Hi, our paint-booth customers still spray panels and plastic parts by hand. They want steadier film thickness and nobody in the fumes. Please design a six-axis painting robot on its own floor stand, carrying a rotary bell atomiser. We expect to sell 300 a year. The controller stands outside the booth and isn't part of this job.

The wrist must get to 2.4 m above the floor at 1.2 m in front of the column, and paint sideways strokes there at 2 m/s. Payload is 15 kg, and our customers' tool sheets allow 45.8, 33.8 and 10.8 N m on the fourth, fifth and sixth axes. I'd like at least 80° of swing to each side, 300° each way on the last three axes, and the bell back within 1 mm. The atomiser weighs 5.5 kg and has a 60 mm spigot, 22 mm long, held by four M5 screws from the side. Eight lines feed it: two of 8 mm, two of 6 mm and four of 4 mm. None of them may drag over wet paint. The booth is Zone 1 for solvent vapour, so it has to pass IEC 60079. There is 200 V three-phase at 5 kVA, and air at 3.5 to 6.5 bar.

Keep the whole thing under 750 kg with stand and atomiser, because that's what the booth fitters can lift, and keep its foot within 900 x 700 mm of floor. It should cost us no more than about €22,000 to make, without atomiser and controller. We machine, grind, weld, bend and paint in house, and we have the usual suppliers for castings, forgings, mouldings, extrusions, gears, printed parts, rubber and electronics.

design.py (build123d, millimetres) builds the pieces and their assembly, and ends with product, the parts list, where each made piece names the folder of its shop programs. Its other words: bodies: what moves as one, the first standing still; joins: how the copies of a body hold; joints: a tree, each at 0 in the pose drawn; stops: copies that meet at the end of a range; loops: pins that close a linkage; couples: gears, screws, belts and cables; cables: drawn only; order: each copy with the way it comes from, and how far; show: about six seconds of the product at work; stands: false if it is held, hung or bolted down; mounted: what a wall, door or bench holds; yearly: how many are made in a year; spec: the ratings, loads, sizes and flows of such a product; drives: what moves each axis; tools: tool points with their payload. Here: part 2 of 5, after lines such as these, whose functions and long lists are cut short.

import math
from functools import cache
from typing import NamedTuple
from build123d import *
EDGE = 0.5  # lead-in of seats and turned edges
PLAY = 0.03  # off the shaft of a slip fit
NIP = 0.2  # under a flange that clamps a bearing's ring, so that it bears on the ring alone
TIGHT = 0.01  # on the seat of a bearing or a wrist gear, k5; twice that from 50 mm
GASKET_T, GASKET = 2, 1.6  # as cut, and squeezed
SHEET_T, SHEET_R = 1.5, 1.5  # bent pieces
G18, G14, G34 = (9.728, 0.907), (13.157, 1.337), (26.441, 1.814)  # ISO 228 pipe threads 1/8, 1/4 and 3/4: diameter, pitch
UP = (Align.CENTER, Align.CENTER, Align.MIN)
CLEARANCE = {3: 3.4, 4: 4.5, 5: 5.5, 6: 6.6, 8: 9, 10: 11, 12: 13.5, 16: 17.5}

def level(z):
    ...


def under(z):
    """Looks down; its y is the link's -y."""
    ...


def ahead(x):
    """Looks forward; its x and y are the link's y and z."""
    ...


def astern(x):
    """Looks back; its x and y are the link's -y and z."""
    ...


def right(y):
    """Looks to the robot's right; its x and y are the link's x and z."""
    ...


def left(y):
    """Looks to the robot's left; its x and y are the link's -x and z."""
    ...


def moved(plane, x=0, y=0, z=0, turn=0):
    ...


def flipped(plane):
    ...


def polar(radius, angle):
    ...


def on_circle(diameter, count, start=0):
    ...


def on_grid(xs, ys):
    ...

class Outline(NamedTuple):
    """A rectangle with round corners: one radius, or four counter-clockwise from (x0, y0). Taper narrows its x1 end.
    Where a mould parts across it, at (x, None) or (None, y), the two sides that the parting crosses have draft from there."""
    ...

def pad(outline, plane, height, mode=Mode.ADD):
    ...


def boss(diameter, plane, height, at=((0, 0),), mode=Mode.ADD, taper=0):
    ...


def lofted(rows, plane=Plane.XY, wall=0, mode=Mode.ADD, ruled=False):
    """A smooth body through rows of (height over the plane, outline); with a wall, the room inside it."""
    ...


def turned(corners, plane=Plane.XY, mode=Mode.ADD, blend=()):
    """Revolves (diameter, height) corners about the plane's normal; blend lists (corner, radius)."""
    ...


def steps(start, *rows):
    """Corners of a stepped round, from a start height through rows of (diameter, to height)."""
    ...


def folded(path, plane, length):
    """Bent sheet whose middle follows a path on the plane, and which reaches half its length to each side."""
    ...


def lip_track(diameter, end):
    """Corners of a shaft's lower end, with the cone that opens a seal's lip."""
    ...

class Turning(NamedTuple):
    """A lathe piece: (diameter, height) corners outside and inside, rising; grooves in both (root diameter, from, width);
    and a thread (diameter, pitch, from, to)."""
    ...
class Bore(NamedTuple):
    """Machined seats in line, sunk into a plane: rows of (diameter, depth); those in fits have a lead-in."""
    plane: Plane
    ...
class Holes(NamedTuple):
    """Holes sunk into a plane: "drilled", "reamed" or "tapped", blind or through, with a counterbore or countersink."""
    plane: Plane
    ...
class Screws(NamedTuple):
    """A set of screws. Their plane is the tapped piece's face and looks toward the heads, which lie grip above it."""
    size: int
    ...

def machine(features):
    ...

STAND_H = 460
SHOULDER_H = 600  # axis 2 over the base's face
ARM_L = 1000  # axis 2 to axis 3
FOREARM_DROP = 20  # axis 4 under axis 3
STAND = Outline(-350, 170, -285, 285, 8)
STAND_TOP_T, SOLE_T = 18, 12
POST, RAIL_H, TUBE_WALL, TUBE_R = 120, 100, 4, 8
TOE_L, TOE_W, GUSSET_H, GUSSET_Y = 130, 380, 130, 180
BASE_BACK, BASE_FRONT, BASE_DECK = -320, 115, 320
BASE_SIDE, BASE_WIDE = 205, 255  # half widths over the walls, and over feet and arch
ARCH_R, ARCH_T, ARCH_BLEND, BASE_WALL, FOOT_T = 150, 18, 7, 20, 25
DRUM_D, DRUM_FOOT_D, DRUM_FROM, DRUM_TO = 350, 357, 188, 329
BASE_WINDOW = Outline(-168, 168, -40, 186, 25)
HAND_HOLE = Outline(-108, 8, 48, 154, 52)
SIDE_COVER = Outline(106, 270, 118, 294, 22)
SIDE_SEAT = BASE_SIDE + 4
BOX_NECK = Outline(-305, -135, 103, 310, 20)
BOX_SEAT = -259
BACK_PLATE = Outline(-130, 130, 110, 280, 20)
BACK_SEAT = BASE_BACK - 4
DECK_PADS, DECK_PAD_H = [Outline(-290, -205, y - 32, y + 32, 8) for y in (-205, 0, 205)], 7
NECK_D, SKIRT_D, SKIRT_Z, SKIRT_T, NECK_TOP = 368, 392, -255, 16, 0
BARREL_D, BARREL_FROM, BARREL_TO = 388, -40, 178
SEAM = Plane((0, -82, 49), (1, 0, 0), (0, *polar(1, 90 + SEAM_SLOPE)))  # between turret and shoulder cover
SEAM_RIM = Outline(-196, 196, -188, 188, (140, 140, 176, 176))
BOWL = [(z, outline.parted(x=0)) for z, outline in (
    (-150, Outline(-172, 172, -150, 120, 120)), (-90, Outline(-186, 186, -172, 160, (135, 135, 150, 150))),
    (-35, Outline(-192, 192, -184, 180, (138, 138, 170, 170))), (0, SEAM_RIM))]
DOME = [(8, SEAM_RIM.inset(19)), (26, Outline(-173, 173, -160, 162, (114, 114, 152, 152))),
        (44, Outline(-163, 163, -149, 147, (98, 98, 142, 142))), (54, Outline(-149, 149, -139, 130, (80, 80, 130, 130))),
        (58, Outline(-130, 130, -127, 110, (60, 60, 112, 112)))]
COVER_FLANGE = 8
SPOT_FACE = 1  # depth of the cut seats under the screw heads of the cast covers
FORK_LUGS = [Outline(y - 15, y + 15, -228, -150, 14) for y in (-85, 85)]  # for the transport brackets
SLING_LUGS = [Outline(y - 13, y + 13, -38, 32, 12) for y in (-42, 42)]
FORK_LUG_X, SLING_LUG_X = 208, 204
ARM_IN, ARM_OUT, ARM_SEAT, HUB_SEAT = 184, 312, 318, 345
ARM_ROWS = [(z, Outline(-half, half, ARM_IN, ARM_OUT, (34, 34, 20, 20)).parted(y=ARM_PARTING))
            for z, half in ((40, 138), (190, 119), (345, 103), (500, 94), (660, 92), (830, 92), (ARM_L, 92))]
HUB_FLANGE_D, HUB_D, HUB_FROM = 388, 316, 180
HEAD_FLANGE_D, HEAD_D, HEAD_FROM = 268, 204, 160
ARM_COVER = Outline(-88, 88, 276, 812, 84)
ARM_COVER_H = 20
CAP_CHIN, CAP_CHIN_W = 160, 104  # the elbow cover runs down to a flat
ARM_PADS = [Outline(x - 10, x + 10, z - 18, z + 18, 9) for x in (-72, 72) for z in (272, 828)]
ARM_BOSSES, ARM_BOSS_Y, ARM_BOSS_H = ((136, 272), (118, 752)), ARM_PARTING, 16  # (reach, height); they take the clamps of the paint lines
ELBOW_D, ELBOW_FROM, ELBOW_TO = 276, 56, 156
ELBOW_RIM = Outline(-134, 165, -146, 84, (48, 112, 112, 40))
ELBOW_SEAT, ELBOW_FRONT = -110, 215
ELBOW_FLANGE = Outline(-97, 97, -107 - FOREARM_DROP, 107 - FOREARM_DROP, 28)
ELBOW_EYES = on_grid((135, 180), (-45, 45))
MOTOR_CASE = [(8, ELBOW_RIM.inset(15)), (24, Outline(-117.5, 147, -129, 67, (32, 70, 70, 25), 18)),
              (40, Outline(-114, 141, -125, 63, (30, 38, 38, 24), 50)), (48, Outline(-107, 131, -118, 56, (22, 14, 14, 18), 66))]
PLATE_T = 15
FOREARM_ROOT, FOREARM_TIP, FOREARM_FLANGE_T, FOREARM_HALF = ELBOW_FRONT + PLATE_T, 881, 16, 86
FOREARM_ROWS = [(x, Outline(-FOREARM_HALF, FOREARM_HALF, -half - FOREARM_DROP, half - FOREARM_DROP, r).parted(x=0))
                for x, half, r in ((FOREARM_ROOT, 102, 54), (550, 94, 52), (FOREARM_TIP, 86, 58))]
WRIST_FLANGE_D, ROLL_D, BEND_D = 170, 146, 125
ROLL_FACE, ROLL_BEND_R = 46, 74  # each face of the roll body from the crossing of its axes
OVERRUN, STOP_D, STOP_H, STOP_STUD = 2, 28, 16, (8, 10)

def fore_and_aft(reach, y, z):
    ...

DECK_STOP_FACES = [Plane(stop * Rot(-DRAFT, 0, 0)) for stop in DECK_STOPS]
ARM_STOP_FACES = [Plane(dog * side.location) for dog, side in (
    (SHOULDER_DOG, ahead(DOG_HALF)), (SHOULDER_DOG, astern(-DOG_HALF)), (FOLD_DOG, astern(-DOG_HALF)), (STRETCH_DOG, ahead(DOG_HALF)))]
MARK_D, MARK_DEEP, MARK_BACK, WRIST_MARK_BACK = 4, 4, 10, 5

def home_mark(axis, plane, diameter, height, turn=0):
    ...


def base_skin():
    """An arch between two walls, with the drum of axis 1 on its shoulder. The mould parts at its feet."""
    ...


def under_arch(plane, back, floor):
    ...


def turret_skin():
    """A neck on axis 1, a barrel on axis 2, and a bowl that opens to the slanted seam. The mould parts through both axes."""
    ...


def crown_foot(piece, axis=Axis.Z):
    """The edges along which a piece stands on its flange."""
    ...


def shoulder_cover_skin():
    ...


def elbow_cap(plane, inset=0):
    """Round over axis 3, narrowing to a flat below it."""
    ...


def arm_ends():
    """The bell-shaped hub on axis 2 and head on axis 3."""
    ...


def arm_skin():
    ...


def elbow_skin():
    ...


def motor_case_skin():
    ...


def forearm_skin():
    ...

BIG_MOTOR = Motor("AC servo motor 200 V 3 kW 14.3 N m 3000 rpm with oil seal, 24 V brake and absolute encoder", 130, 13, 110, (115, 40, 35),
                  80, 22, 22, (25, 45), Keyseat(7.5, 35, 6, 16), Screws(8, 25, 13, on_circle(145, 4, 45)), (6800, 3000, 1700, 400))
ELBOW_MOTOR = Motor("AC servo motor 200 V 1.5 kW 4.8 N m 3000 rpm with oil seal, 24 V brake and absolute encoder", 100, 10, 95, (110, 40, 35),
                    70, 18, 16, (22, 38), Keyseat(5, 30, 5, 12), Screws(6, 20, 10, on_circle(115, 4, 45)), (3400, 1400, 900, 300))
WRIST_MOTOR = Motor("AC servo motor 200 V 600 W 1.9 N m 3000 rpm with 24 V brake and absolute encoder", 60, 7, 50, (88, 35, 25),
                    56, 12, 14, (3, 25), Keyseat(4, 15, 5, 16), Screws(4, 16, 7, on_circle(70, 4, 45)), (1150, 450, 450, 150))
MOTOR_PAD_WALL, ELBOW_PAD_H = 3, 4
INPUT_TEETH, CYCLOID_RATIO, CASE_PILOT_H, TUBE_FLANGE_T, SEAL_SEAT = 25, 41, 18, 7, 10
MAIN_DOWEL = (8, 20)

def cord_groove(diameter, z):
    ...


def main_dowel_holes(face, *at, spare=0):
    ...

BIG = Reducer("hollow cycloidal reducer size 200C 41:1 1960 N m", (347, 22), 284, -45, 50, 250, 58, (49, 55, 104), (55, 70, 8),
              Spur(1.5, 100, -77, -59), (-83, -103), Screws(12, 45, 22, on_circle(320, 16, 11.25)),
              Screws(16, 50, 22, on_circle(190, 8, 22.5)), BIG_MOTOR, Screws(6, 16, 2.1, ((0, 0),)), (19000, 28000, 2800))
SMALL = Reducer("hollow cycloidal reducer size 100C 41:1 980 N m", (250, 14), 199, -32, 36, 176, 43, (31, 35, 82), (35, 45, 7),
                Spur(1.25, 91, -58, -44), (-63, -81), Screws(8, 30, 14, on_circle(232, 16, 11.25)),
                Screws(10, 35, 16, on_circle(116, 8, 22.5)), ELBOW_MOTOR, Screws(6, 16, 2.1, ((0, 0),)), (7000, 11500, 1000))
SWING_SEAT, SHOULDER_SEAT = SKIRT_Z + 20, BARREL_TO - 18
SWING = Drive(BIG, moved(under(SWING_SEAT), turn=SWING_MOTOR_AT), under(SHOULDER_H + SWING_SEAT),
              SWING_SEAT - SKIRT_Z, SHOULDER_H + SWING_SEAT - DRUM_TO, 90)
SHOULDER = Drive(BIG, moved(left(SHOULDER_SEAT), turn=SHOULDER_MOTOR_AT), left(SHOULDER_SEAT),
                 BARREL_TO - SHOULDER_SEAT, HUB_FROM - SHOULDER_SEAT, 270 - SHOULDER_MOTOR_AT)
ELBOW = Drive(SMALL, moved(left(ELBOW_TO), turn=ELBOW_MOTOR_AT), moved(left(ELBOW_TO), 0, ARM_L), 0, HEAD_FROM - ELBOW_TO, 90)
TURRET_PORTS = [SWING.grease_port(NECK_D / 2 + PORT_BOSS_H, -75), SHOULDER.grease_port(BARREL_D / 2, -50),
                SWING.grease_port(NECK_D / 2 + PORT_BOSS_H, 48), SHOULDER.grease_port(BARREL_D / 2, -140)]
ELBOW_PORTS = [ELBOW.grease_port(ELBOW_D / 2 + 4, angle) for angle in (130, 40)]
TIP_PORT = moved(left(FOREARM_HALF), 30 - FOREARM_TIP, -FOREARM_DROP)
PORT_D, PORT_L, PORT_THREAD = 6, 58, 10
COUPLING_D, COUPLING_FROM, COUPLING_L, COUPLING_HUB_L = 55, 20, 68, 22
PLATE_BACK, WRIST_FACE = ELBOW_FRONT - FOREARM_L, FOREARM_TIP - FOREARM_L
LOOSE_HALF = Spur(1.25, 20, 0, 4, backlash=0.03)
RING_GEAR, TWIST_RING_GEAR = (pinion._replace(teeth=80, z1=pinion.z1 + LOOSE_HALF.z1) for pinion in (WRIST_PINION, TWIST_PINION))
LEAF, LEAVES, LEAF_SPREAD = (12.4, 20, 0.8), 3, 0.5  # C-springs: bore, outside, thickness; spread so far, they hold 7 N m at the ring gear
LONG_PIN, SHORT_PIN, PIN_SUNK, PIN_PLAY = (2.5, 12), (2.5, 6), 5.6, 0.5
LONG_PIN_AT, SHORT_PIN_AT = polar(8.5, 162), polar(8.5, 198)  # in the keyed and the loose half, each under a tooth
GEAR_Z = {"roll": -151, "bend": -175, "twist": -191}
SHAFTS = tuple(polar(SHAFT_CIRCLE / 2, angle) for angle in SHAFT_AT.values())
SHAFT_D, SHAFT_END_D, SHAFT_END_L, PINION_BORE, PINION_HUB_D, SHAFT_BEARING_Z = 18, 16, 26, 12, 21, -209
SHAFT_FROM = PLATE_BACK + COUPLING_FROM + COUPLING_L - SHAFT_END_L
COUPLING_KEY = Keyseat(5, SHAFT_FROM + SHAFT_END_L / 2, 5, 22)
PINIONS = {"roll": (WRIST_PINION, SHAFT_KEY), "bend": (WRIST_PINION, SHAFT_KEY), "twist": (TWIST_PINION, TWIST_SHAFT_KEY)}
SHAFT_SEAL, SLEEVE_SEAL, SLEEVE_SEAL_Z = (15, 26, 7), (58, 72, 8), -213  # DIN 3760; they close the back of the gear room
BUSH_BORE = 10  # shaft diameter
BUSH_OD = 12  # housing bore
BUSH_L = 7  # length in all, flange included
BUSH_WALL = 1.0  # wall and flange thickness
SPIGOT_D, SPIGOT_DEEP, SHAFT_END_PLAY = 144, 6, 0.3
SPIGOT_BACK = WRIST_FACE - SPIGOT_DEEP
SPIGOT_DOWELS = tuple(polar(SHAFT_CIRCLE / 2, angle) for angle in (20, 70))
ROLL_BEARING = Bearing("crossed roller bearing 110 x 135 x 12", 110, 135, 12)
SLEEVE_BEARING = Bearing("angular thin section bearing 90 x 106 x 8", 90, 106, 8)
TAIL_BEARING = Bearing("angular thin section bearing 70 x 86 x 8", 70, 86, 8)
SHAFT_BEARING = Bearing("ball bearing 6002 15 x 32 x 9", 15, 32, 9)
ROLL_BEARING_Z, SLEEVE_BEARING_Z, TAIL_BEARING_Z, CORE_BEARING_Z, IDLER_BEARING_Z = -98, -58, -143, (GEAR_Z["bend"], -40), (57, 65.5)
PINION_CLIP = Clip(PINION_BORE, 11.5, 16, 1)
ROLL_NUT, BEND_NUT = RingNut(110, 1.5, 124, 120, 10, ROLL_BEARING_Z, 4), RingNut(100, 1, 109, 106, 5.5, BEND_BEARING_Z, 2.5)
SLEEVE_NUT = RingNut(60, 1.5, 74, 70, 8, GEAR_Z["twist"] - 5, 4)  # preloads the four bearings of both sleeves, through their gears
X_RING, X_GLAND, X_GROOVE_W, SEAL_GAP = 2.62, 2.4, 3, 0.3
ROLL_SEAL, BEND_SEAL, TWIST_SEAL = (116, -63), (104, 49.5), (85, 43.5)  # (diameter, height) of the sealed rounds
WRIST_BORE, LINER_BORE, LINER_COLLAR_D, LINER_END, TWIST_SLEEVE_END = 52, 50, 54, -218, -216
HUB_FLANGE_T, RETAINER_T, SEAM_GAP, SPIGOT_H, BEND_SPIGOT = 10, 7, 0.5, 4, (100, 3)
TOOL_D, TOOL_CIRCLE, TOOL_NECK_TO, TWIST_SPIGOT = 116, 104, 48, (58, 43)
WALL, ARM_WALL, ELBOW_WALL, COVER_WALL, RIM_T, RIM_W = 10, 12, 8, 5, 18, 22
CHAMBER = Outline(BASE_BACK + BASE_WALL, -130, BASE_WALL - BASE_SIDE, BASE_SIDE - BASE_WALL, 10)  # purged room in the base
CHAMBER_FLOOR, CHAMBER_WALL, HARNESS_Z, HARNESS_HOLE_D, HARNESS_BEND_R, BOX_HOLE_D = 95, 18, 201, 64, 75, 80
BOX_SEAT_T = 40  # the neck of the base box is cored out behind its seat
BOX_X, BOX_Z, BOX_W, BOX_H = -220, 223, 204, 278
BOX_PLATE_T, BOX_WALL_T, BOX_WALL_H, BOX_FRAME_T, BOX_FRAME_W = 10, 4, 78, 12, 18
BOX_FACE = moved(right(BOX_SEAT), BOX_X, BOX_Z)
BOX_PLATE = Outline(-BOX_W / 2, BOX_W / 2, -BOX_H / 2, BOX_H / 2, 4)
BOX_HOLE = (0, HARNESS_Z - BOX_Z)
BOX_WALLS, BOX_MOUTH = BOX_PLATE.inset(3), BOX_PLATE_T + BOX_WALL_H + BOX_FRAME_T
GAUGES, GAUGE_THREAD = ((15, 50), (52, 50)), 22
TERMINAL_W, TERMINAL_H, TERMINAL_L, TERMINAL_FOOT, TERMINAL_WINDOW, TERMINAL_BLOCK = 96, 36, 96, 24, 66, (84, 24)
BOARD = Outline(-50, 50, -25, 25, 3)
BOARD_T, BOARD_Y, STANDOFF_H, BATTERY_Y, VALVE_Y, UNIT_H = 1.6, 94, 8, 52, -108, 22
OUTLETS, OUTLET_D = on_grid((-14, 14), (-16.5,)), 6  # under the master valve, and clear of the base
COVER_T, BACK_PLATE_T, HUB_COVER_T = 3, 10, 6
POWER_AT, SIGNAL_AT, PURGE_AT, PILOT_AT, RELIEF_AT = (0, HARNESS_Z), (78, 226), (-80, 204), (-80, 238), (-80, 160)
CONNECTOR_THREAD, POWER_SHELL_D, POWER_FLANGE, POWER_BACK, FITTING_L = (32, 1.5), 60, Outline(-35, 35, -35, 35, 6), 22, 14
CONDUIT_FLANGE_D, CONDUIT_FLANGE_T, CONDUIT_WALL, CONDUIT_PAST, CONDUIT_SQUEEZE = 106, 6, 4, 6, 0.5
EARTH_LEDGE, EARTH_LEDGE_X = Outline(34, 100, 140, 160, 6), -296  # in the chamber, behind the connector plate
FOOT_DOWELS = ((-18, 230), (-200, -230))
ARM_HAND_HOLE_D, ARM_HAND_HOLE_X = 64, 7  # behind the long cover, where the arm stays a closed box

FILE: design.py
LUG_T = 1.7  # palm thickness
LUG_L = 23  # length overall
LUG_TUBE = 5.5  # tube diameter
LUG_INNER = 3.8  # tube bore
LUG_BARREL = 8  # tube length for the crimp
CLAMP_Y, CLAMP_ZS = 206, (400, 690)  # P-clips for the harness in the lower arm
BUNDLE_D = 21  # the nine leads to the elbow, lying close
P_CLIP_D = 20  # bore of the rubber, which squeezes the bundle
P_CLIP_W = 15  # width of the steel band
P_CLIP_T = 1  # thickness of the band
P_CLIP_LINER = 1.8  # thickness of the rubber under the band
P_CLIP_BEND = 1.5  # inner radius of the upper leg's bend
P_CLIP_HOLE = 6.4  # screw hole
P_CLIP_HX = 24  # from the bundle's axis to the screw
P_CLIP_END = 31.5  # from the bundle's axis to the legs' end
P_CLIP_RUN = 8  # straight rubber on the lower leg
P_CLIP_ARC = 292  # how far the rubber goes round the loop
P_CLIP_WIDE = 17.4  # width over the rubber
CLAMP_H = P_CLIP_D / 2 + P_CLIP_LINER + P_CLIP_T
GUARD_Y, GUARD_X, GUARD_L, GUARD_W, GUARD_H, GUARD_SPREAD, GUARD_PITCH = 100, 510, 390, 54, 13, 48, 165
GUARD_FACE = moved(left(GUARD_Y), -GUARD_X, -FOREARM_DROP)
BRIDGE = Outline(-36, 36, -60, 60, 4)
VALVE_BLOCK, VALVE_BLOCK_H = Outline(-24, 24, -40, 40, 5), 36
VALVE_FACE = moved(left(GUARD_Y), -280, -FOREARM_DROP)
HOSE_HOLE_X, HOSE_HOLE = 630, (90, 34)
HOOD, HOOD_H, HOOD_WALL, HOOD_END = Outline(-50, 58, -20, 20, 3), 18, 2, 6  # closes the hose slot, between the guards
HOOD_FACE = moved(left(FOREARM_HALF), -HOSE_HOLE_X, -FOREARM_DROP)
# Lines from the valve block to the atomiser: diameter, and place across and over the forearm's side
LINES = {"turbine air": (8, -12, 5.5), "shaping air": (8, -2.5, 5.5), "paint": (6, 6, 5.5), "dump": (6, 13.5, 5.5),
         "bearing air": (4, -12, 13), "trigger air": (4, -4, 13), "solvent": (4, 4, 13), "cascade and speed pick-up": (4, 12, 13)}
OUTLET_SPREAD, OUTLET_L = 1.8, 8  # their fittings on the valve block lie so much further apart
BULKHEAD_T = 106

# All screws and ring nuts go in with thread locker, but for the earth screws, which have toothed washers.
# Reducers, motors, motor plate, hood, wrist and retainers are set on sealant, which isn't drawn
FOOT_BOLTS = Screws(16, 45, FOOT_T, on_grid([27 - 91 * k for k in range(4)], (-230, 230)), hexagon=True)
BOX_BOLTS = Screws(16, 35, BOX_PLATE_T + GASKET, on_grid((-63, 63), (-98, 58)))
SIDE_SCREWS = Screws(6, 16, COVER_T + GASKET, SIDE_COVER.inset(10).spots(8))
BACK_SCREWS = Screws(6, 20, BACK_PLATE_T + GASKET, BACK_PLATE.inset(10).spots(10))
LID_SCREWS = Screws(4, 10, COVER_T + GASKET, BOX_PLATE.inset(8).spots(14))
# Earth points; their faces are masked in painting. A gasket closes the holes of the two plates from behind
BOX_EARTH, PLATE_EARTH, SITE_EARTH, INNER_EARTH, ARM_EARTH = (Screws(6, 12, LUG_T, at).on_washers() for at in (
    ((-35, 32),), ((38, 120),), on_grid((165,), (120, 94)), on_grid((47, 67, 87), (150,)), ((0, -65),)))
POWER_SCREWS = Screws(4, 10, 5, on_grid((-27.8, 27.8), (-27.8, 27.8)))  # MIL-DTL-5015 flange, shell 40
HOOD_SCREWS = Screws(4, 10, 3, on_grid((HOOD.x0 - 6,), (-11, 11)))
CONDUIT_SCREWS = Screws(6, 16, CONDUIT_FLANGE_T, on_circle(90, 3))
CLAMP_SCREWS = Screws(6, 10, 2 * P_CLIP_T + 0.2, ((P_CLIP_HX, 0),))
TERMINAL_SCREWS = Screws(4, 10, SHEET_T, on_grid((-62, 62), (BOX_HOLE[1] - 30, BOX_HOLE[1] + 30)))
BLOCK_SCREWS = Screws(4, 10, SHEET_T, on_grid((-32, 32), (-32, 32)))
UNIT_SCREWS = Screws(4, 30, UNIT_H, ((-32, 0), (32, 0)))
BOARD_SCREWS = Screws(3, 6, BOARD_T, BOARD.inset(5).corners())
SHOULDER_SCREWS = Screws(6, 20, COVER_FLANGE - SPOT_FACE + GASKET, SEAM_RIM.inset(9.5).spots(12))
CASE_SCREWS = Screws(6, 20, COVER_FLANGE - SPOT_FACE + GASKET, ELBOW_RIM.inset(7.5).spots(10))
ARM_SCREWS = Screws(6, 20, COVER_FLANGE - SPOT_FACE + GASKET, ARM_COVER.inset(10).spots(18))
CAP_SCREWS = Screws(6, 20, COVER_FLANGE + GASKET, (*[(x, ARM_L + y) for x, y in (polar(90, 30 * k) for k in range(7))],
                                                   *on_grid((-68, 68), (ARM_L - 76,)), *on_grid((-34, 34), (ARM_L - CAP_CHIN + 11,))))
HUB_SCREWS = Screws(6, 16, HUB_COVER_T + GASKET, on_circle(HUB_D - RIM_W, 8, 22.5), flush=True)
FOREARM_BOLTS = Screws(10, 50, PLATE_T + FOREARM_FLANGE_T, on_grid((-80, 80), (-90, 90)))
FOREARM_DOWELS, FOREARM_DOWEL, FOREARM_DOWEL_DEEP = ((-88, 66), (88, -66)), (6, 32), 10
GEARBOX_SCREWS = Screws(5, 20, 9.5, WRIST_MOTOR.screws.at)
COUPLING_SLIT, COUPLING_SCREW_Z = 1.5, COUPLING_HUB_L / 2
COUPLING_SCREWS = Screws(6, 20, 9, on_grid((9 - COUPLING_D / 2,), (COUPLING_SCREW_Z, COUPLING_L - COUPLING_SCREW_Z)))
GUARD_SCREWS = Screws(5, 10, SHEET_T, on_grid((-GUARD_PITCH, GUARD_PITCH), (-GUARD_SPREAD, GUARD_SPREAD)))
BRIDGE_SCREWS = Screws(5, 10, 2 * SHEET_T, on_grid((0,), (-GUARD_SPREAD, GUARD_SPREAD)))
VALVE_SCREWS = Screws(5, 45, VALVE_BLOCK_H, ((0, -32), (0, 32)))
WRIST_PLACES, WRIST_DOWEL = on_circle(156, 12, 90), (4, 12)  # the top place takes the dowel
WRIST_SCREWS = Screws(5, 20, 10, WRIST_PLACES[1:])
ROLL_HUB_SCREWS = Screws(4, 12, 5, on_circle(130, 8, 22.5))
BEND_RING_SCREWS = Screws(4, 10, 3, on_circle(133, 8, 35))
BEND_HUB_SCREWS = Screws(4, 10, 3.5, on_circle(113, 8, 22.5))
TWIST_RING_SCREWS = Screws(4, 10, 3, on_circle(110, 8))
FLANGE_SCREWS = Screws(4, 16, 9, on_circle(69, 6, 30))
TOOL_SCREWS = Screws(6, 16, 8, on_circle(TOOL_CIRCLE, 6, 30))  # tool face: six M6 x 11 and two 4 x 7 pin holes on 104
TOOL_PINS, TOOL_TAP_DEEP, TOOL_PIN_DEEP = on_circle(TOOL_CIRCLE, 2), 11, 7
DOWELS = {"Main": MAIN_DOWEL, "Forearm": FOREARM_DOWEL, "Wrist": WRIST_DOWEL}  # beside a pilot or a round dowel stands a diamond pin
ROLL_DOWEL, BEND_DOWEL, FLANGE_DOWEL, GUN_DOWEL = (-65, 0), (56.5, 0), (34.5, 0), polar(36.5, 45)
GUN_SPIGOT_D, GUN_SPIGOT_L, GUN_SCREWS = 60, 22, Screws(5, 16, 7, ((0, 0),))  # four screws reach the atomiser's spigot from the side


# ---------------------------------------------------------------- stand
def box_tube(width, height, length):
    with BuildPart() as tube:
        section = Outline(-width / 2, width / 2, -height / 2, height / 2, TUBE_R)
        pad(section, Plane.XY, length)
        pad(section.inset(TUBE_WALL), Plane.XY, length, Mode.SUBTRACT)
        tube_vent(height, length).cut()
    return tube.part


def tube_vent(height, length):
    return Holes(right(-height / 2), ((0, length / 2),), 6, TUBE_WALL, through=True)  # lets the air out in welding


POST_X, POST_Y = (STAND.x0 + POST / 2, STAND.x1 - POST / 2), (STAND.y0 + POST / 2, STAND.y1 - POST / 2)
POST_SIZE = (POST, POST, STAND_H - STAND_TOP_T - SOLE_T)
SIDE_RAIL_SIZE = (POST, RAIL_H, STAND.x1 - STAND.x0 - 2 * POST)
CROSS_RAIL_SIZE = (POST, RAIL_H, STAND.y1 - STAND.y0 - 2 * POST)
TOP_PLATE_CUTS = [FOOT_BOLTS.tapped(level(STAND_TOP_T), through=STAND_TOP_T), main_dowel_holes(level(STAND_TOP_T), *FOOT_DOWELS)._replace(run_on=0)]
# The stand is screwed to the mill's fixture through these
STAND_TOOLING_HOLES = Holes(level(STAND_TOP_T), on_grid((-200, -180, -50, 0), (-153, 153)), CLEARANCE[6], STAND_TOP_T, through=True)
ANCHOR_HOLES = Holes(level(SOLE_T), on_grid((TOE_L - 45,), (-135, -45, 45, 135)), 22, SOLE_T, through=True)
# A sole plate is screwed to the mill's table through these, inside its posts
SOLE_TOOLING_HOLES = Holes(level(SOLE_T), on_grid((-POST / 2,), POST_Y), CLEARANCE[6], SOLE_T, through=True)


def make_post():
    return box_tube(*POST_SIZE)


def make_side_rail():
    return box_tube(*SIDE_RAIL_SIZE)


def make_cross_rail():
    return box_tube(*CROSS_RAIL_SIZE)


def make_top_plate():
    with BuildPart() as plate:
        pad(STAND, Plane.XY, STAND_TOP_T)
        pad(STAND.inset(POST + 24)._replace(radius=30), Plane.XY, STAND_TOP_T, Mode.SUBTRACT)
        machine([*TOP_PLATE_CUTS, STAND_TOOLING_HOLES])
    return plate.part


def make_sole_plate():
    """Under two posts, with a toe for the floor anchors."""
    with BuildPart() as plate:
        with BuildSketch() as plan:
            Rectangle(POST, STAND.y1 - STAND.y0, align=(Align.MAX, Align.CENTER))
            Rectangle(TOE_L, TOE_W, align=(Align.MIN, Align.CENTER))
            fillet(plan.vertices(), TUBE_R)
        extrude(amount=SOLE_T)
        machine([ANCHOR_HOLES, SOLE_TOOLING_HOLES])
    return plate.part


def make_gusset():
    with BuildPart() as gusset:
        with BuildSketch():
            Polygon((0, 0), (TOE_L - 10, 0), (TOE_L - 10, SOLE_T), (SOLE_T, GUSSET_H), (0, GUSSET_H), align=None)
        extrude(amount=SOLE_T)
    return gusset.part


# ---------------------------------------------------------------- base
BASE_WEB = SHOULDER_H + SWING_SEAT - BIG.face - BIG.output_bolts.grip


@cache
def base_casting():
    with BuildPart() as base:
        add(base_skin())
        extrude(under_arch(right(0), CHAMBER.x1 + CHAMBER_WALL, 0), CHAMBER.y1, both=True, mode=Mode.SUBTRACT)
        boss(DRUM_D - 2 * BASE_WALL - 6, level(DRUM_FROM + CHAMBER_WALL), BASE_WEB - DRUM_FROM - CHAMBER_WALL, mode=Mode.SUBTRACT)
        boss(BIG.carrier - 28, level(CHAMBER_FLOOR), BASE_WEB - CHAMBER_FLOOR, mode=Mode.SUBTRACT)  # way for the driver
        with Locations((CHAMBER.x1 + CHAMBER_WALL / 2, 0, 0)):
            Box(CHAMBER_WALL, 2 * BASE_SIDE, BASE_WEB, align=UP)
        pad(CHAMBER, level(CHAMBER_FLOOR), BASE_DECK - ARCH_T - CHAMBER_FLOOR, Mode.SUBTRACT)
        pad(CHAMBER, Plane.XY, CHAMBER_FLOOR - CHAMBER_WALL, Mode.SUBTRACT)
        boss(DRUM_D - 2 * BASE_WALL, level(BASE_WEB), DRUM_TO - BASE_WEB)
        pad(BASE_WINDOW, ahead(0), DRUM_D, Mode.SUBTRACT)
        pad(HAND_HOLE, right(BASE_WIDE), 2 * BASE_WIDE, Mode.SUBTRACT)
        pad(SIDE_COVER.inset(RIM_W), left(SIDE_SEAT), -40, Mode.SUBTRACT)
        pad(BACK_PLATE.inset(RIM_W), astern(BACK_SEAT), -40, Mode.SUBTRACT)
        boss(BOX_HOLE_D + 36, BOX_FACE, -90, [BOX_HOLE], Mode.SUBTRACT)
        pad(BOX_NECK.inset(BASE_WALL)._replace(radius=BASE_WALL), right(BOX_SEAT + BOX_SEAT_T), BOX_SEAT + BOX_SEAT_T - CHAMBER.y0 - BASE_WALL, Mode.SUBTRACT)
        boss(HARNESS_HOLE_D - 10, ahead(CHAMBER.x1), CHAMBER_WALL, [(0, HARNESS_Z)], Mode.SUBTRACT)
        pad(EARTH_LEDGE._replace(y0=CHAMBER_FLOOR - 8), astern(EARTH_LEDGE_X + 4), -CHAMBER_WALL)
        pad(EARTH_LEDGE, astern(EARTH_LEDGE_X), -4)
    return base.part


def stud_holes(plane, at=((0, 0),)):
    return Screws(*STOP_STUD, 0, at).tapped(plane)


def pad_holes(plane, pads, size, inset, depth):
    """Two tapped holes in each pad, for brackets."""
    return Holes(plane, tuple(((p.x0 + p.x1) / 2, y) for p in pads for y in (p.y0 + inset, p.y1 - inset)), size, depth, "tapped")


BASE_CUTS = [FOOT_BOLTS.clear(under(0), FOOT_T), main_dowel_holes(under(0), *[(x, -y) for x, y in FOOT_DOWELS], spare=EDGE), *SWING.output_cuts(),
             SIDE_SCREWS.tapped(left(SIDE_SEAT)), BOX_BOLTS.tapped(BOX_FACE), BACK_SCREWS.tapped(astern(BACK_SEAT)),
             SITE_EARTH.tapped(astern(BACK_SEAT)), INNER_EARTH.tapped(astern(EARTH_LEDGE_X))]
BASE_JIG_HOLES = [CONDUIT_SCREWS.tapped(under(BASE_WEB)), *map(stud_holes, DECK_STOP_FACES), pad_holes(level(BASE_DECK + DECK_PAD_H), DECK_PADS, 8, 14, 12),
                  Holes(astern(CHAMBER.x1), ((0, HARNESS_Z),), HARNESS_HOLE_D - 2 * CONDUIT_SQUEEZE, CHAMBER_WALL, through=True),
                  home_mark("swing", Plane.XY, DRUM_D, DRUM_TO - MARK_BACK)]
# The casting is screwed to the mill's fixture through these
BASE_TOOLING_HOLES = [Holes(plane, at, CLEARANCE[6], depth, through=True) for plane, at, depth in (
    (level(BASE_DECK), on_grid((-102, -82, -62), (-179, 179)), ARCH_T),
    (right(-BASE_SIDE), on_grid((-285, -150, 45), (55,)), BASE_WALL), (left(BASE_SIDE), on_grid((285, 150, -45), (55,)), BASE_WALL))]


def finished(casting, cuts):
    with BuildPart() as piece:
        add(casting)
        machine(cuts)
    return piece.part


def make_base():
    return finished(base_casting(), BASE_CUTS + BASE_JIG_HOLES + BASE_TOOLING_HOLES)


def flat_piece(face, thickness, screws, window=None, cuts=()):
    """A cover or gasket: an outline with the holes for its screws."""
    with BuildPart() as piece:
        extrude(face, thickness, dir=(0, 0, 1))
        if window:
            extrude(window, thickness, dir=(0, 0, 1), mode=Mode.SUBTRACT)
        machine([screws.clear(level(thickness), thickness), *cuts])
    return piece.part


def gasket(outline, screws, width=RIM_W):
    return flat_piece(outline.face(), GASKET_T, screws, outline.inset(width).face())


def disc(diameter, at=(0, 0)):
    return Pos(*at) * Face(Wire.make_circle(diameter / 2))


def make_side_cover():
    return flat_piece(SIDE_COVER.face(), COVER_T, SIDE_SCREWS)


def make_side_gasket():
    return gasket(SIDE_COVER, SIDE_SCREWS)


CONNECTOR_PLATE_CUTS = [*[Holes(level(BACK_PLATE_T), (at,), d, BACK_PLATE_T, "tapped", True, fine=pitch)
                          for at, (d, pitch) in ((SIGNAL_AT, CONNECTOR_THREAD), (PURGE_AT, G14), (PILOT_AT, G18), (RELIEF_AT, G34))],
                        PLATE_EARTH.tapped(level(BACK_PLATE_T), BACK_PLATE_T), POWER_SCREWS.tapped(moved(level(BACK_PLATE_T), *POWER_AT), BACK_PLATE_T)]


def make_connector_plate():
    return flat_piece(BACK_PLATE.face(), BACK_PLATE_T, BACK_SCREWS, disc(POWER_SHELL_D + 1, POWER_AT), CONNECTOR_PLATE_CUTS)


CONDUIT_BORE = HARNESS_HOLE_D - 2 * CONDUIT_WALL
CONDUIT_SLEEVE = Turning([*lip_track(CONDUIT_BORE + 2 * CONDUIT_SQUEEZE, -CHAMBER_WALL - 4), (CONDUIT_BORE + 2 * CONDUIT_SQUEEZE, CONDUIT_PAST),
                          *steps(CONDUIT_PAST, (HARNESS_HOLE_D, CONDUIT_PAST + 3))], steps(-CHAMBER_WALL - 4, (CONDUIT_BORE - 5, CONDUIT_PAST + 3)))


def make_conduit_sleeve():
    """Driven into the conduit's end, it squeezes the rubber against the bored wall and locks its bead"""
    return lathe_piece(CONDUIT_SLEEVE)


def make_connector_gasket():
    return gasket(BACK_PLATE, BACK_SCREWS)


def make_box_gasket():
    return flat_piece(BOX_NECK.face(moved(Plane.XY, -BOX_X, -BOX_Z)), GASKET_T, BOX_BOLTS, disc(BOX_HOLE_D + 36, BOX_HOLE))


BOX_FLOOR = level(BOX_PLATE_T)
BOX_PLATE_CUTS = [TERMINAL_SCREWS.tapped(BOX_FLOOR, BOX_PLATE_T), Holes(moved(BOX_FLOOR, 0, BOARD_Y), BOARD_SCREWS.at, BOARD_SCREWS.size, 7, "tapped"),
                  *[UNIT_SCREWS.tapped(moved(BOX_FLOOR, 0, y), BOX_PLATE_T) for y in (BATTERY_Y, VALVE_Y)],
                  BOX_EARTH.tapped(BOX_FLOOR, BOX_PLATE_T), Holes(moved(BOX_FLOOR, 0, VALVE_Y), OUTLETS, OUTLET_D, BOX_PLATE_T, through=True)]


def make_box_plate():
    return flat_piece(BOX_PLATE.face(), BOX_PLATE_T, BOX_BOLTS, disc(BOX_HOLE_D, BOX_HOLE), BOX_PLATE_CUTS)


def channel(width, top, bottom):
    """The middle line of a U whose outside is this wide."""
    half, web = (width - SHEET_T) / 2, top - SHEET_T / 2
    return (-half, bottom), (-half, web), (half, web), (half, bottom)


def box_wall(length):
    with BuildPart() as wall:
        Box(length, BOX_WALL_H, BOX_WALL_T, align=(Align.CENTER, Align.MIN, Align.MIN))
    return wall.part


def make_box_side():
    return box_wall(BOX_WALLS.y1 - BOX_WALLS.y0)


def make_box_end():
    return box_wall(BOX_WALLS.x1 - BOX_WALLS.x0 - 2 * BOX_WALL_T)


BOX_FRAME_CUTS = [LID_SCREWS.tapped(level(BOX_FRAME_T))]


def make_box_frame():
    with BuildPart() as frame:
        pad(BOX_PLATE, Plane.XY, BOX_FRAME_T)
        pad(BOX_PLATE.inset(BOX_FRAME_W), Plane.XY, BOX_FRAME_T, Mode.SUBTRACT)
        machine(BOX_FRAME_CUTS)
    return frame.part


def make_lid_gasket():
    return gasket(BOX_PLATE, LID_SCREWS, BOX_FRAME_W)


def make_box_lid():
    return flat_piece(BOX_PLATE.face(), COVER_T, LID_SCREWS, cuts=[Holes(level(COVER_T), GAUGES, GAUGE_THREAD + 0.5, COVER_T, through=True)])


TERMINAL_FOLD = ((-TERMINAL_W / 2 - TERMINAL_FOOT, SHEET_T / 2), *channel(TERMINAL_W, TERMINAL_H, SHEET_T / 2),
                 (TERMINAL_W / 2 + TERMINAL_FOOT, SHEET_T / 2))
TERMINAL_HOLES = [TERMINAL_SCREWS.clear(moved(level(SHEET_T), 0, -BOX_HOLE[1]), SHEET_T), BLOCK_SCREWS.clear(level(TERMINAL_H), SHEET_T),
                  Holes(level(TERMINAL_H), ((0, 0),), TERMINAL_WINDOW, SHEET_T, through=True)]


def make_terminal_box():
    with BuildPart() as hat:
        folded(TERMINAL_FOLD, right(0), TERMINAL_L)
        machine(TERMINAL_HOLES)
    return hat.part


def make_battery_board():
    """Feeds the six absolute encoders from the backup cell."""
    with BuildPart() as board:
        pad(BOARD, Plane.XY, BOARD_T)
        boss(3.2, Plane.XY, BOARD_T, BOARD_SCREWS.at, Mode.SUBTRACT)
    return board.part


# ---------------------------------------------------------------- turret
@cache
def turret_casting():
    with BuildPart() as room:
        lofted(BOWL, SEAM, WALL)
        boss(NECK_D - 2 * WALL + 2, level(SKIRT_Z), NECK_TOP - SKIRT_Z - 2 * WALL)
        turned([(0, BARREL_FROM + WALL), (BARREL_D - 30 - 2 * WALL, BARREL_FROM + WALL), (BARREL_D - 10 - 2 * WALL, 70), (0, 70)], left(0))
        for plane in (SEAM.offset(-RIM_T), SWING.motor_face().offset(5), SHOULDER.motor_face().offset(5)):
            split(bisect_by=plane, keep=Keep.BOTTOM)
        pad(SEAM_RIM.inset(RIM_W), SEAM, -RIM_T - 1)
    with BuildPart() as turret:
        add(turret_skin())
        add(room.part, mode=Mode.SUBTRACT)
        SWING.gear_room()
        SHOULDER.gear_room()
    return turret.part


def port_holes(ports):
    return [holes for port in ports for holes in (Holes(port, ((0, 0),), G18[0], PORT_THREAD, "tapped", fine=G18[1]),
                                                  Holes(port, ((0, 0),), PORT_D, PORT_L))]


TURRET_CUTS = [*SWING.reducer_cuts(), *SHOULDER.reducer_cuts(), SWING.motor_seat(), SHOULDER.motor_seat(), SHOULDER_SCREWS.tapped(SEAM)]
TURRET_JIG_HOLES = [*port_holes(TURRET_PORTS), SWING.motor_holes(), SHOULDER.motor_holes(),
                    *[pad_holes(face, FORK_LUGS, 10, 22, 18) for face in fore_and_aft(FORK_LUG_X, 0, 0)],
                    *[pad_holes(face, SLING_LUGS, 8, 18, 12) for face in fore_and_aft(SLING_LUG_X, 0, 0)],
                    home_mark("swing", Plane.XY, SKIRT_D, SKIRT_Z + MARK_BACK / 2), home_mark("shoulder", left(0), BARREL_D + 8, BARREL_TO - MARK_BACK)]


def make_turret():
    return finished(turret_casting(), TURRET_CUTS + TURRET_JIG_HOLES)


def cover_room(rows):
    """The hollow under a cast cover's crown, with draft through its flange."""
    foot = rows[0][1].inset(COVER_WALL)
    with BuildPart() as room:
        lofted([(0, foot.inset(-1.5)), *[(z - COVER_WALL, outline.inset(COVER_WALL)) for z, outline in rows[1:]]])
    return room.part


def cast_cover(skin, room, cuts):
    with BuildPart() as cover:
        add(skin)
        add(room, mode=Mode.SUBTRACT)
        machine(cuts)
    return cover.part


SHOULDER_COVER_CUTS = [SHOULDER_SCREWS.clear(level(COVER_FLANGE), COVER_FLANGE, SPOT_FACE)]


def make_shoulder_cover():
    return cast_cover(shoulder_cover_skin(), cover_room(DOME), SHOULDER_COVER_CUTS)


def make_shoulder_gasket():
    return gasket(SEAM_RIM, SHOULDER_SCREWS)


def tube_turning(r):
    """Guards the harness from the centre gear, and carries the lip of the seal."""
    (bore, outside, flange), end = r.tube, r.wall[1] + 2
    back = r.face - TUBE_FLANGE_T
    return Turning([*lip_track(outside, end), (outside, back), *steps(back, (flange - PLAY, r.face))], steps(end, (bore, r.face)),
                   (cord_groove(flange, r.face - TUBE_FLANGE_T / 2),))


def tube_holes(r):
    return [r.tube_screws().clear(level(r.face), TUBE_FLANGE_T, TUBE_FLANGE_T - r.tube_screws().grip)]


def pinion_turning(r):
    z0, z1 = r.motor.seat
    return Turning(steps(z0, (r.pinion().tip(), z1)), steps(z0, (r.motor.shaft, z1)))


def lathe_piece(turning, cuts=(), keyway=None):
    with BuildPart() as piece:
        turning.build()
        if keyway:
            keyway.cut_hub(turning.inside[0][1], turning.inside[-1][1])
        machine(cuts)
    return piece.part


def make_cable_tube():
    return lathe_piece(tube_turning(BIG), tube_holes(BIG))


def make_elbow_tube():
    return lathe_piece(tube_turning(SMALL), tube_holes(SMALL))


def make_input_pinion():
    return lathe_piece(pinion_turning(BIG), [BIG.pinion()], BIG_MOTOR.key)


def make_elbow_pinion():
    return lathe_piece(pinion_turning(SMALL), [SMALL.pinion()], ELBOW_MOTOR.key)


# ---------------------------------------------------------------- lower arm
HUB_WEB = SHOULDER_SEAT + BIG.face + BIG.output_bolts.grip
HEAD_WEB = ELBOW_TO + SMALL.face + SMALL.output_bolts.grip
HUB_ROOM_D, HEAD_ROOM_D = HUB_D - 2 * RIM_W, HEAD_D - 2 * RIM_W - 4
CLAMP_PAD, CLAMP_FACES = Outline(-8, 34, -10, 10, 8), [moved(left(CLAMP_Y), 0, z) for z in CLAMP_ZS]
HARNESS_WAYS = [(Outline(-50, 50, 246, 296, 14), 100, 120), (Outline(-34, 34, 236, 296, 14), ARM_L - 150, 110)]


@cache
def arm_casting():
    with BuildPart() as arm:
        add(arm_skin())
        lofted(ARM_ROWS, wall=ARM_WALL, mode=Mode.SUBTRACT)
        arm_ends()
        turned([(0, HUB_WEB), *steps(HUB_WEB, (HUB_ROOM_D, HUB_SEAT)), (0, HUB_SEAT)], left(0), Mode.SUBTRACT, [(1, 5)])
        turned([(0, HEAD_WEB), *steps(HEAD_WEB, (HEAD_ROOM_D, ARM_SEAT)), (0, ARM_SEAT)], moved(left(0), 0, ARM_L), Mode.SUBTRACT, [(1, 6)])
        for outline, z, height in HARNESS_WAYS:
            pad(outline, level(z), height, Mode.SUBTRACT)
        pad(ARM_COVER.inset(RIM_W), left(ARM_SEAT), -4, Mode.SUBTRACT)
        boss(ARM_HAND_HOLE_D, left(ARM_SEAT), -30, on_grid((ARM_HAND_HOLE_X,), CLAMP_ZS), Mode.SUBTRACT)
        for face in CLAMP_FACES:
            pad(CLAMP_PAD, face, ARM_IN + ARM_WALL - 2 - CLAMP_Y)
    return arm.part


ARM_CUTS = [*SHOULDER.output_cuts(), *ELBOW.output_cuts(), ARM_SCREWS.tapped(left(ARM_SEAT)), CAP_SCREWS.tapped(left(ARM_SEAT)),
            HUB_SCREWS.tapped(left(HUB_SEAT)), ARM_EARTH.tapped(left(HUB_WEB)), pad_holes(left(ARM_SEAT), ARM_PADS, 6, 9, 9)]

ARM_JIG_HOLES = [*map(stud_holes, ARM_STOP_FACES), *[CLAMP_SCREWS.tapped(face) for face in CLAMP_FACES],
                 *[stud_holes(face) for reach, z in ARM_BOSSES for face in fore_and_aft(reach, ARM_BOSS_Y, z)],
                 home_mark("shoulder", left(0), HUB_FLANGE_D, HUB_FROM + MARK_BACK),
                 home_mark("elbow", moved(left(0), 0, ARM_L), HEAD_FLANGE_D, HEAD_FROM + MARK_BACK)]


def make_lower_arm():
    return finished(arm_casting(), ARM_CUTS + ARM_JIG_HOLES)


@cache
def arm_cover_skin():
    with BuildPart() as cover:
        lofted([(0, ARM_COVER), (COVER_FLANGE, ARM_COVER.inset(0.5))])
        lofted([(COVER_FLANGE, ARM_COVER.inset(18)), (ARM_COVER_H, ARM_COVER.inset(28))])
        fillet(cover.edges().group_by(Axis.Z)[-1], 6)
        fillet(crown_foot(cover), 3)
    return cover.part


def arm_cover_room():
    with BuildPart() as room:
        lofted([(0, ARM_COVER.inset(RIM_W - 2)), (ARM_COVER_H - COVER_WALL, ARM_COVER.inset(32))])
        fillet(room.edges().group_by(Axis.Z)[-1], 3)
    return room.part


ARM_COVER_CUTS = [ARM_SCREWS.clear(level(COVER_FLANGE), COVER_FLANGE, SPOT_FACE)]


def make_arm_cover():
    return cast_cover(arm_cover_skin(), arm_cover_room(), ARM_COVER_CUTS)


def make_arm_gasket():
    return gasket(ARM_COVER, ARM_SCREWS)


def make_hub_cover():
    return flat_piece(disc(HUB_D), HUB_COVER_T, HUB_SCREWS)


def make_hub_gasket():
    return flat_piece(disc(HUB_D), GASKET_T, HUB_SCREWS._replace(flush=False), disc(HUB_ROOM_D))


def make_elbow_cover():
    return flat_piece(elbow_cap(Plane.XY), COVER_FLANGE, CAP_SCREWS)


def make_elbow_gasket():
    return flat_piece(elbow_cap(Plane.XY), GASKET_T, CAP_SCREWS, disc(HEAD_ROOM_D, (0, ARM_L)))


# ---------------------------------------------------------------- elbow and forearm
CASE_RIM_W = 18
MOTOR_WAY = Outline(-78, 78, -78, 78, 10)  # the wrist gearmotors pass through it


def on_forearm(x):
    """Looks forward, from the middle of the forearm."""
    return moved(ahead(x), 0, -FOREARM_DROP)


@cache
def elbow_casting():
    wall = ELBOW_TO + SMALL.wall[1] + ELBOW_PAD_H
    with BuildPart() as housing:
        add(elbow_skin())
        pad(ELBOW_RIM.inset(ELBOW_WALL), right(wall), wall - ELBOW_SEAT - RIM_T, Mode.SUBTRACT)
        pad(ELBOW_RIM.inset(CASE_RIM_W), right(ELBOW_SEAT), -RIM_T, Mode.SUBTRACT)
        pad(MOTOR_WAY, on_forearm(ELBOW_FRONT), -160, Mode.SUBTRACT)
        ELBOW.gear_room()
    return housing.part


def dowel_holes(face, at=FOREARM_DOWELS):
    return Holes(face, at, FOREARM_DOWEL[0], FOREARM_DOWEL_DEEP, "reamed")


ELBOW_CUTS = [*ELBOW.reducer_cuts(), ELBOW.motor_seat(), CASE_SCREWS.tapped(right(ELBOW_SEAT)),
              FOREARM_BOLTS.tapped(on_forearm(ELBOW_FRONT)), dowel_holes(on_forearm(ELBOW_FRONT))]
ELBOW_JIG_HOLES = [*port_holes(ELBOW_PORTS), ELBOW.motor_holes(), Holes(level(ELBOW_FLANGE.y1 + 17), ELBOW_EYES, 8, 12, "tapped"),
                   home_mark("elbow", left(0), ELBOW_D + 2, ELBOW_TO - MARK_BACK)]


def make_elbow_housing():
    return finished(elbow_casting(), ELBOW_CUTS + ELBOW_JIG_HOLES)


MOTOR_CASE_CUTS = [CASE_SCREWS.clear(level(COVER_FLANGE), COVER_FLANGE, SPOT_FACE)]


def make_motor_case():
    return cast_cover(motor_case_skin(), cover_room(MOTOR_CASE), MOTOR_CASE_CUTS)


def make_case_gasket():
    return gasket(ELBOW_RIM, CASE_SCREWS, CASE_RIM_W)


MOTOR_PLATE_CUTS = [*[Bore(moved(level(PLATE_T), *at), ((WRIST_MOTOR.pilot, PLATE_T),), (WRIST_MOTOR.pilot,)) for at in SHAFTS],
                    *[GEARBOX_SCREWS.clear(moved(level(PLATE_T), *at), PLATE_T, PLATE_T - GEARBOX_SCREWS.grip) for at in SHAFTS],
                    Holes(level(PLATE_T), FOREARM_DOWELS, FOREARM_DOWEL[0], PLATE_T, "reamed", True)]


def make_motor_plate():
    return flat_piece(ELBOW_FLANGE.face(moved(Plane.XY, 0, FOREARM_DROP)), PLATE_T, FOREARM_BOLTS, cuts=MOTOR_PLATE_CUTS)


@cache
def forearm_casting():
    with BuildPart() as room:
        lofted(FOREARM_ROWS, ahead(0), ELBOW_WALL)
        split(bisect_by=ahead(FOREARM_TIP - BULKHEAD_T), keep=Keep.BOTTOM)
    with BuildPart() as forearm:
        add(forearm_skin())
        add(room.part, mode=Mode.SUBTRACT)
        with BuildSketch(HOOD_FACE):
            SlotOverall(*HOSE_HOLE)
        extrude(amount=ELBOW_WALL + 2, both=True, mode=Mode.SUBTRACT)
    return forearm.part


ROOT_FACE, TIP_FACE = flipped(on_forearm(FOREARM_ROOT)), on_forearm(FOREARM_TIP)
GEAR_ROOM_DEEP = WRIST_FACE - SHAFT_BEARING_Z - SHAFT_BEARING.width
SHAFT_SEAL_Z = SHAFT_BEARING_Z - SHAFT_SEAL[2] - 1
FOREARM_CUTS = [
    FOREARM_BOLTS.clear(ROOT_FACE, FOREARM_FLANGE_T), dowel_holes(ROOT_FACE, tuple((x, -y) for x, y in FOREARM_DOWELS)),
    Bore(TIP_FACE, ((SPIGOT_D, SPIGOT_DEEP), (RING_GEAR.tip() + 7.5, GEAR_ROOM_DEEP), (SLEEVE_NUT.outside + 4, WRIST_FACE - SLEEVE_SEAL_Z - SLEEVE_SEAL[2]),
                    (SLEEVE_SEAL[1], WRIST_FACE - SLEEVE_SEAL_Z), (SLEEVE_SEAL[0] + 3, WRIST_FACE - LINER_END + SEAM_GAP), (LINER_BORE, BULKHEAD_T)),
         (SPIGOT_D, SLEEVE_SEAL[1])),
    Holes(TIP_FACE.offset(-SPIGOT_DEEP), SPIGOT_DOWELS, WRIST_DOWEL[0], TOOL_PIN_DEEP, "reamed"),
    *[Bore(moved(TIP_FACE, *at), ((SHAFT_BEARING.outside + 2, GEAR_ROOM_DEEP), (SHAFT_BEARING.outside, WRIST_FACE - SHAFT_BEARING_Z),
                                  (SHAFT_SEAL[1], WRIST_FACE - SHAFT_SEAL_Z), (SHAFT_D + 5, BULKHEAD_T)), (SHAFT_BEARING.outside, SHAFT_SEAL[1]))
      for at in SHAFTS],
    WRIST_SCREWS.tapped(TIP_FACE), Holes(TIP_FACE, WRIST_PLACES[:1], WRIST_DOWEL[0], TOOL_PIN_DEEP, "reamed"),
    GUARD_SCREWS.tapped(GUARD_FACE), BRIDGE_SCREWS.tapped(GUARD_FACE), VALVE_SCREWS.tapped(VALVE_FACE)]
FOREARM_JIG_HOLES = [*port_holes([TIP_PORT]), HOOD_SCREWS.tapped(HOOD_FACE, ELBOW_WALL + 1)]


def make_forearm():
    return finished(forearm_casting(), FOREARM_CUTS + FOREARM_JIG_HOLES)


def make_hose_hood():
    """Each line passes its end wall through a hole of its own size."""
    with BuildPart() as hood:
        pad(HOOD, Plane.XY, HOOD_H)
        fillet(hood.edges().group_by(Axis.Z)[-1], HOOD_WALL)
        pad(HOOD._replace(x0=HOOD.x0 - 12), Plane.XY, HOOD_SCREWS.grip)
        pad(HOOD.inset(HOOD_WALL)._replace(x1=HOOD.x1 - HOOD_END, radius=1), Plane.XY, HOOD_H - HOOD_WALL, Mode.SUBTRACT)
        for d, *at in LINES.values():
            boss(d + 0.2, ahead(HOOD.x1), -HOOD_END, [tuple(at)], Mode.SUBTRACT)
        HOOD_SCREWS.clear(level(HOOD_SCREWS.grip), HOOD_SCREWS.grip).cut()
    return hood.part


GUARD_FOLD = channel(GUARD_W, SHEET_T, SHEET_T - GUARD_H)
GUARD_HOLES = [Holes(level(SHEET_T), on_grid((0,), (-GUARD_PITCH, 0, GUARD_PITCH)), CLEARANCE[GUARD_SCREWS.size], SHEET_T, through=True)]


def make_hose_guard():
    with BuildPart() as guard:
        folded(GUARD_FOLD, right(0), GUARD_L)
        machine(GUARD_HOLES)
    return guard.part


def make_hose_bridge():
    return flat_piece(BRIDGE.face(), SHEET_T, BRIDGE_SCREWS)


def pinion_blank(teeth, key):
    """Its hub makes it as long as its key needs."""
    back = teeth.z1 - key.length - 2
    return Turning(steps(back, (PINION_HUB_D, 0), (teeth.tip(), teeth.z1)), steps(back, (PINION_BORE, teeth.z1)))


def pinion_face(axis):
    """Where the two halves of a scissors pinion meet."""
    return GEAR_Z[axis] + PINIONS[axis][0].z1


CLIP_OVER_FACE = LOOSE_HALF.z1 + LEAVES * LEAF[2] + 0.1


def shaft_turning(axis):
    """Coupling end, body, journal for seal and bearing, pinion seat and the pilot for the bush."""
    tip, seat = SPIGOT_BACK + BUSH_L - BUSH_WALL, GEAR_Z[axis] + pinion_blank(*PINIONS[axis]).inside[0][1]
    return Turning(steps(SHAFT_FROM, (SHAFT_END_D - PLAY, SHAFT_FROM + SHAFT_END_L), (SHAFT_D, SHAFT_SEAL_Z - 2), (SHAFT_BEARING.journal(), seat),
                         (PINION_BORE + TIGHT, SPIGOT_BACK - BUSH_WALL - SHAFT_END_PLAY), (BUSH_BORE - PLAY, tip)),
                   steps(SHAFT_FROM, (0, tip)), ((PINION_CLIP.root, pinion_face(axis) + CLIP_OVER_FACE, PINION_CLIP.width),))


def shaft_keys(axis):
    key = PINIONS[axis][1]
    return [COUPLING_KEY, key._replace(z=pinion_face(axis) - key.length / 2 - 1)]


def make_roll_shaft():
    return lathe_piece(shaft_turning("roll"), shaft_keys("roll"))


def make_bend_shaft():
    return lathe_piece(shaft_turning("bend"), shaft_keys("bend"))


def make_twist_shaft():
    return lathe_piece(shaft_turning("twist"), shaft_keys("twist"))


def spring_pin_hole(teeth):
    return Holes(level(teeth.z1), (LONG_PIN_AT,), LONG_PIN[0], PIN_SUNK, "reamed", run_on=0)


def keyed_half(teeth, key):
    return lathe_piece(pinion_blank(teeth, key), [teeth, spring_pin_hole(teeth)], key)


def make_wrist_pinion():
    return keyed_half(*PINIONS["roll"])


def make_twist_pinion():
    return keyed_half(*PINIONS["twist"])


SCISSORS_GEAR = Turning(steps(0, (LOOSE_HALF.tip(), LOOSE_HALF.z1)), steps(0, (PINION_BORE + TIGHT + PLAY, LOOSE_HALF.z1)))
SCISSORS_GEAR_HOLES = [Holes(level(LOOSE_HALF.z1), (SHORT_PIN_AT,), SHORT_PIN[0], LOOSE_HALF.z1, "reamed", True),
                       Holes(level(LOOSE_HALF.z1), (LONG_PIN_AT,), LONG_PIN[0] + PIN_PLAY, LOOSE_HALF.z1, through=True)]


def make_scissors_gear():
    """The loose half. Out of mesh it stops on the long pin, near enough in line for the ring gear to slide in."""
    return lathe_piece(SCISSORS_GEAR, [LOOSE_HALF, *SCISSORS_GEAR_HOLES])


def make_scissors_spring():
    """Its ends pinch the two pins together; it is drawn free."""
    bore, outside, thickness = LEAF
    with BuildPart() as leaf:
        with BuildSketch():
            Circle(outside / 2)
            Circle(bore / 2, mode=Mode.SUBTRACT)
            Rectangle(outside, math.dist(LONG_PIN_AT, SHORT_PIN_AT) + LONG_PIN[0] - LEAF_SPREAD, align=(Align.MAX, Align.CENTER), mode=Mode.SUBTRACT)
        extrude(amount=thickness)
    return leaf.part


# ---------------------------------------------------------------- wrist
def x_groove(seal):
    return seal[0] + 2 * X_GLAND, seal[1] - X_GROOVE_W / 2, X_GROOVE_W


def wrist_dowel_hole(face, at, through=0):
    return Holes(face, (at,), WRIST_DOWEL[0], through or TOOL_PIN_DEEP, "reamed", bool(through))


ROLL_HUB_BACK, ROLL_SHOULDER = -ROLL_FACE - HUB_FLANGE_T, ROLL_BEARING_Z + ROLL_BEARING.width
HOUSING_BACK, HOUSING_FRONT = WRIST_FACE + NIP, ROLL_HUB_BACK - SEAM_GAP
WRIST_HOUSING = Turning(
    steps(HOUSING_BACK, (WRIST_FLANGE_D, WRIST_FACE + WRIST_SCREWS.grip), (ROLL_D, HOUSING_FRONT)),
    steps(HOUSING_BACK, (ROLL_BEARING.outside, ROLL_SHOULDER), (ROLL_BEARING.outside - 8, ROLL_SEAL[1] - 7), (ROLL_SEAL[0] + SEAL_GAP, HOUSING_FRONT)),
    inner_grooves=(x_groove(ROLL_SEAL),))
WRIST_BACK = moved(under(HOUSING_BACK), turn=180)
WRIST_HOUSING_HOLES = [WRIST_SCREWS.clear(WRIST_BACK, WRIST_SCREWS.grip - NIP), wrist_dowel_hole(WRIST_BACK, WRIST_PLACES[0], WRIST_SCREWS.grip - NIP)]
WRIST_HOUSING_MARK = home_mark("wrist", Plane.XY, ROLL_D, HOUSING_FRONT - WRIST_MARK_BACK, -90)


def make_wrist_housing():
    return lathe_piece(WRIST_HOUSING, [*WRIST_HOUSING_HOLES, WRIST_HOUSING_MARK])


SPIGOT_RING = Turning(steps(SPIGOT_BACK, (SPIGOT_D - PLAY, WRIST_FACE - NIP), (ROLL_BEARING.outside - PLAY, ROLL_BEARING_Z)),
                      steps(SPIGOT_BACK, (RING_GEAR.tip() + 2.5, ROLL_NUT.start() - 3), (ROLL_BEARING.outside - 8, ROLL_BEARING_Z)))
SPIGOT_RING_HOLES = [Holes(under(SPIGOT_BACK), tuple((x, -y) for x, y in at), d, BUSH_L - BUSH_WALL, "reamed")
                     for at, d in ((SHAFTS, BUSH_OD), (SPIGOT_DOWELS, WRIST_DOWEL[0]))]


def make_spigot_ring():
    """Carries the tips of the drive shafts, centres the wrist on the forearm, and clamps the roll bearing."""
    return lathe_piece(SPIGOT_RING, SPIGOT_RING_HOLES)


TAIL_SHOULDER, SLEEVE_SHOULDER = TAIL_BEARING_Z + TAIL_BEARING.width, SLEEVE_BEARING_Z + SLEEVE_BEARING.width
ROLL_TEETH = RING_GEAR._replace(z0=GEAR_Z["roll"], z1=GEAR_Z["roll"] + RING_GEAR.z1)
ROLL_HUB = Turning(
    steps(ROLL_TEETH.z0, (RING_GEAR.tip(), ROLL_NUT.start()), (ROLL_NUT.d, ROLL_BEARING_Z), (ROLL_BEARING.journal(), ROLL_SHOULDER),
          (ROLL_SEAL[0], ROLL_HUB_BACK), (ROLL_D, -ROLL_FACE)),
    steps(ROLL_TEETH.z0, (TAIL_BEARING.outside, TAIL_SHOULDER), (TAIL_BEARING.outside - 5, TAIL_SHOULDER + 4), (88, ROLL_SHOULDER + 2),
          (SLEEVE_BEARING.outside - 5, SLEEVE_BEARING_Z), (SLEEVE_BEARING.outside, -ROLL_FACE)),
    ((96, ROLL_TEETH.z1, 16), ROLL_NUT.relief()), thread=ROLL_NUT.shaft_thread())  # the first groove lets the hob run out
ROLL_HUB_HOLES = [ROLL_HUB_SCREWS.clear(under(ROLL_HUB_BACK), HUB_FLANGE_T, HUB_FLANGE_T - ROLL_HUB_SCREWS.grip),
                  wrist_dowel_hole(level(-ROLL_FACE), ROLL_DOWEL, HUB_FLANGE_T)]


def make_roll_hub():
    return lathe_piece(ROLL_HUB, [ROLL_TEETH, *ROLL_HUB_HOLES])


def ring_nut(nut):
    return lathe_piece(nut.turning(), [nut.holes()])


def make_roll_nut():
    return ring_nut(ROLL_NUT)


def make_bend_nut():
    return ring_nut(BEND_NUT)


def make_sleeve_nut():
    return ring_nut(SLEEVE_NUT)
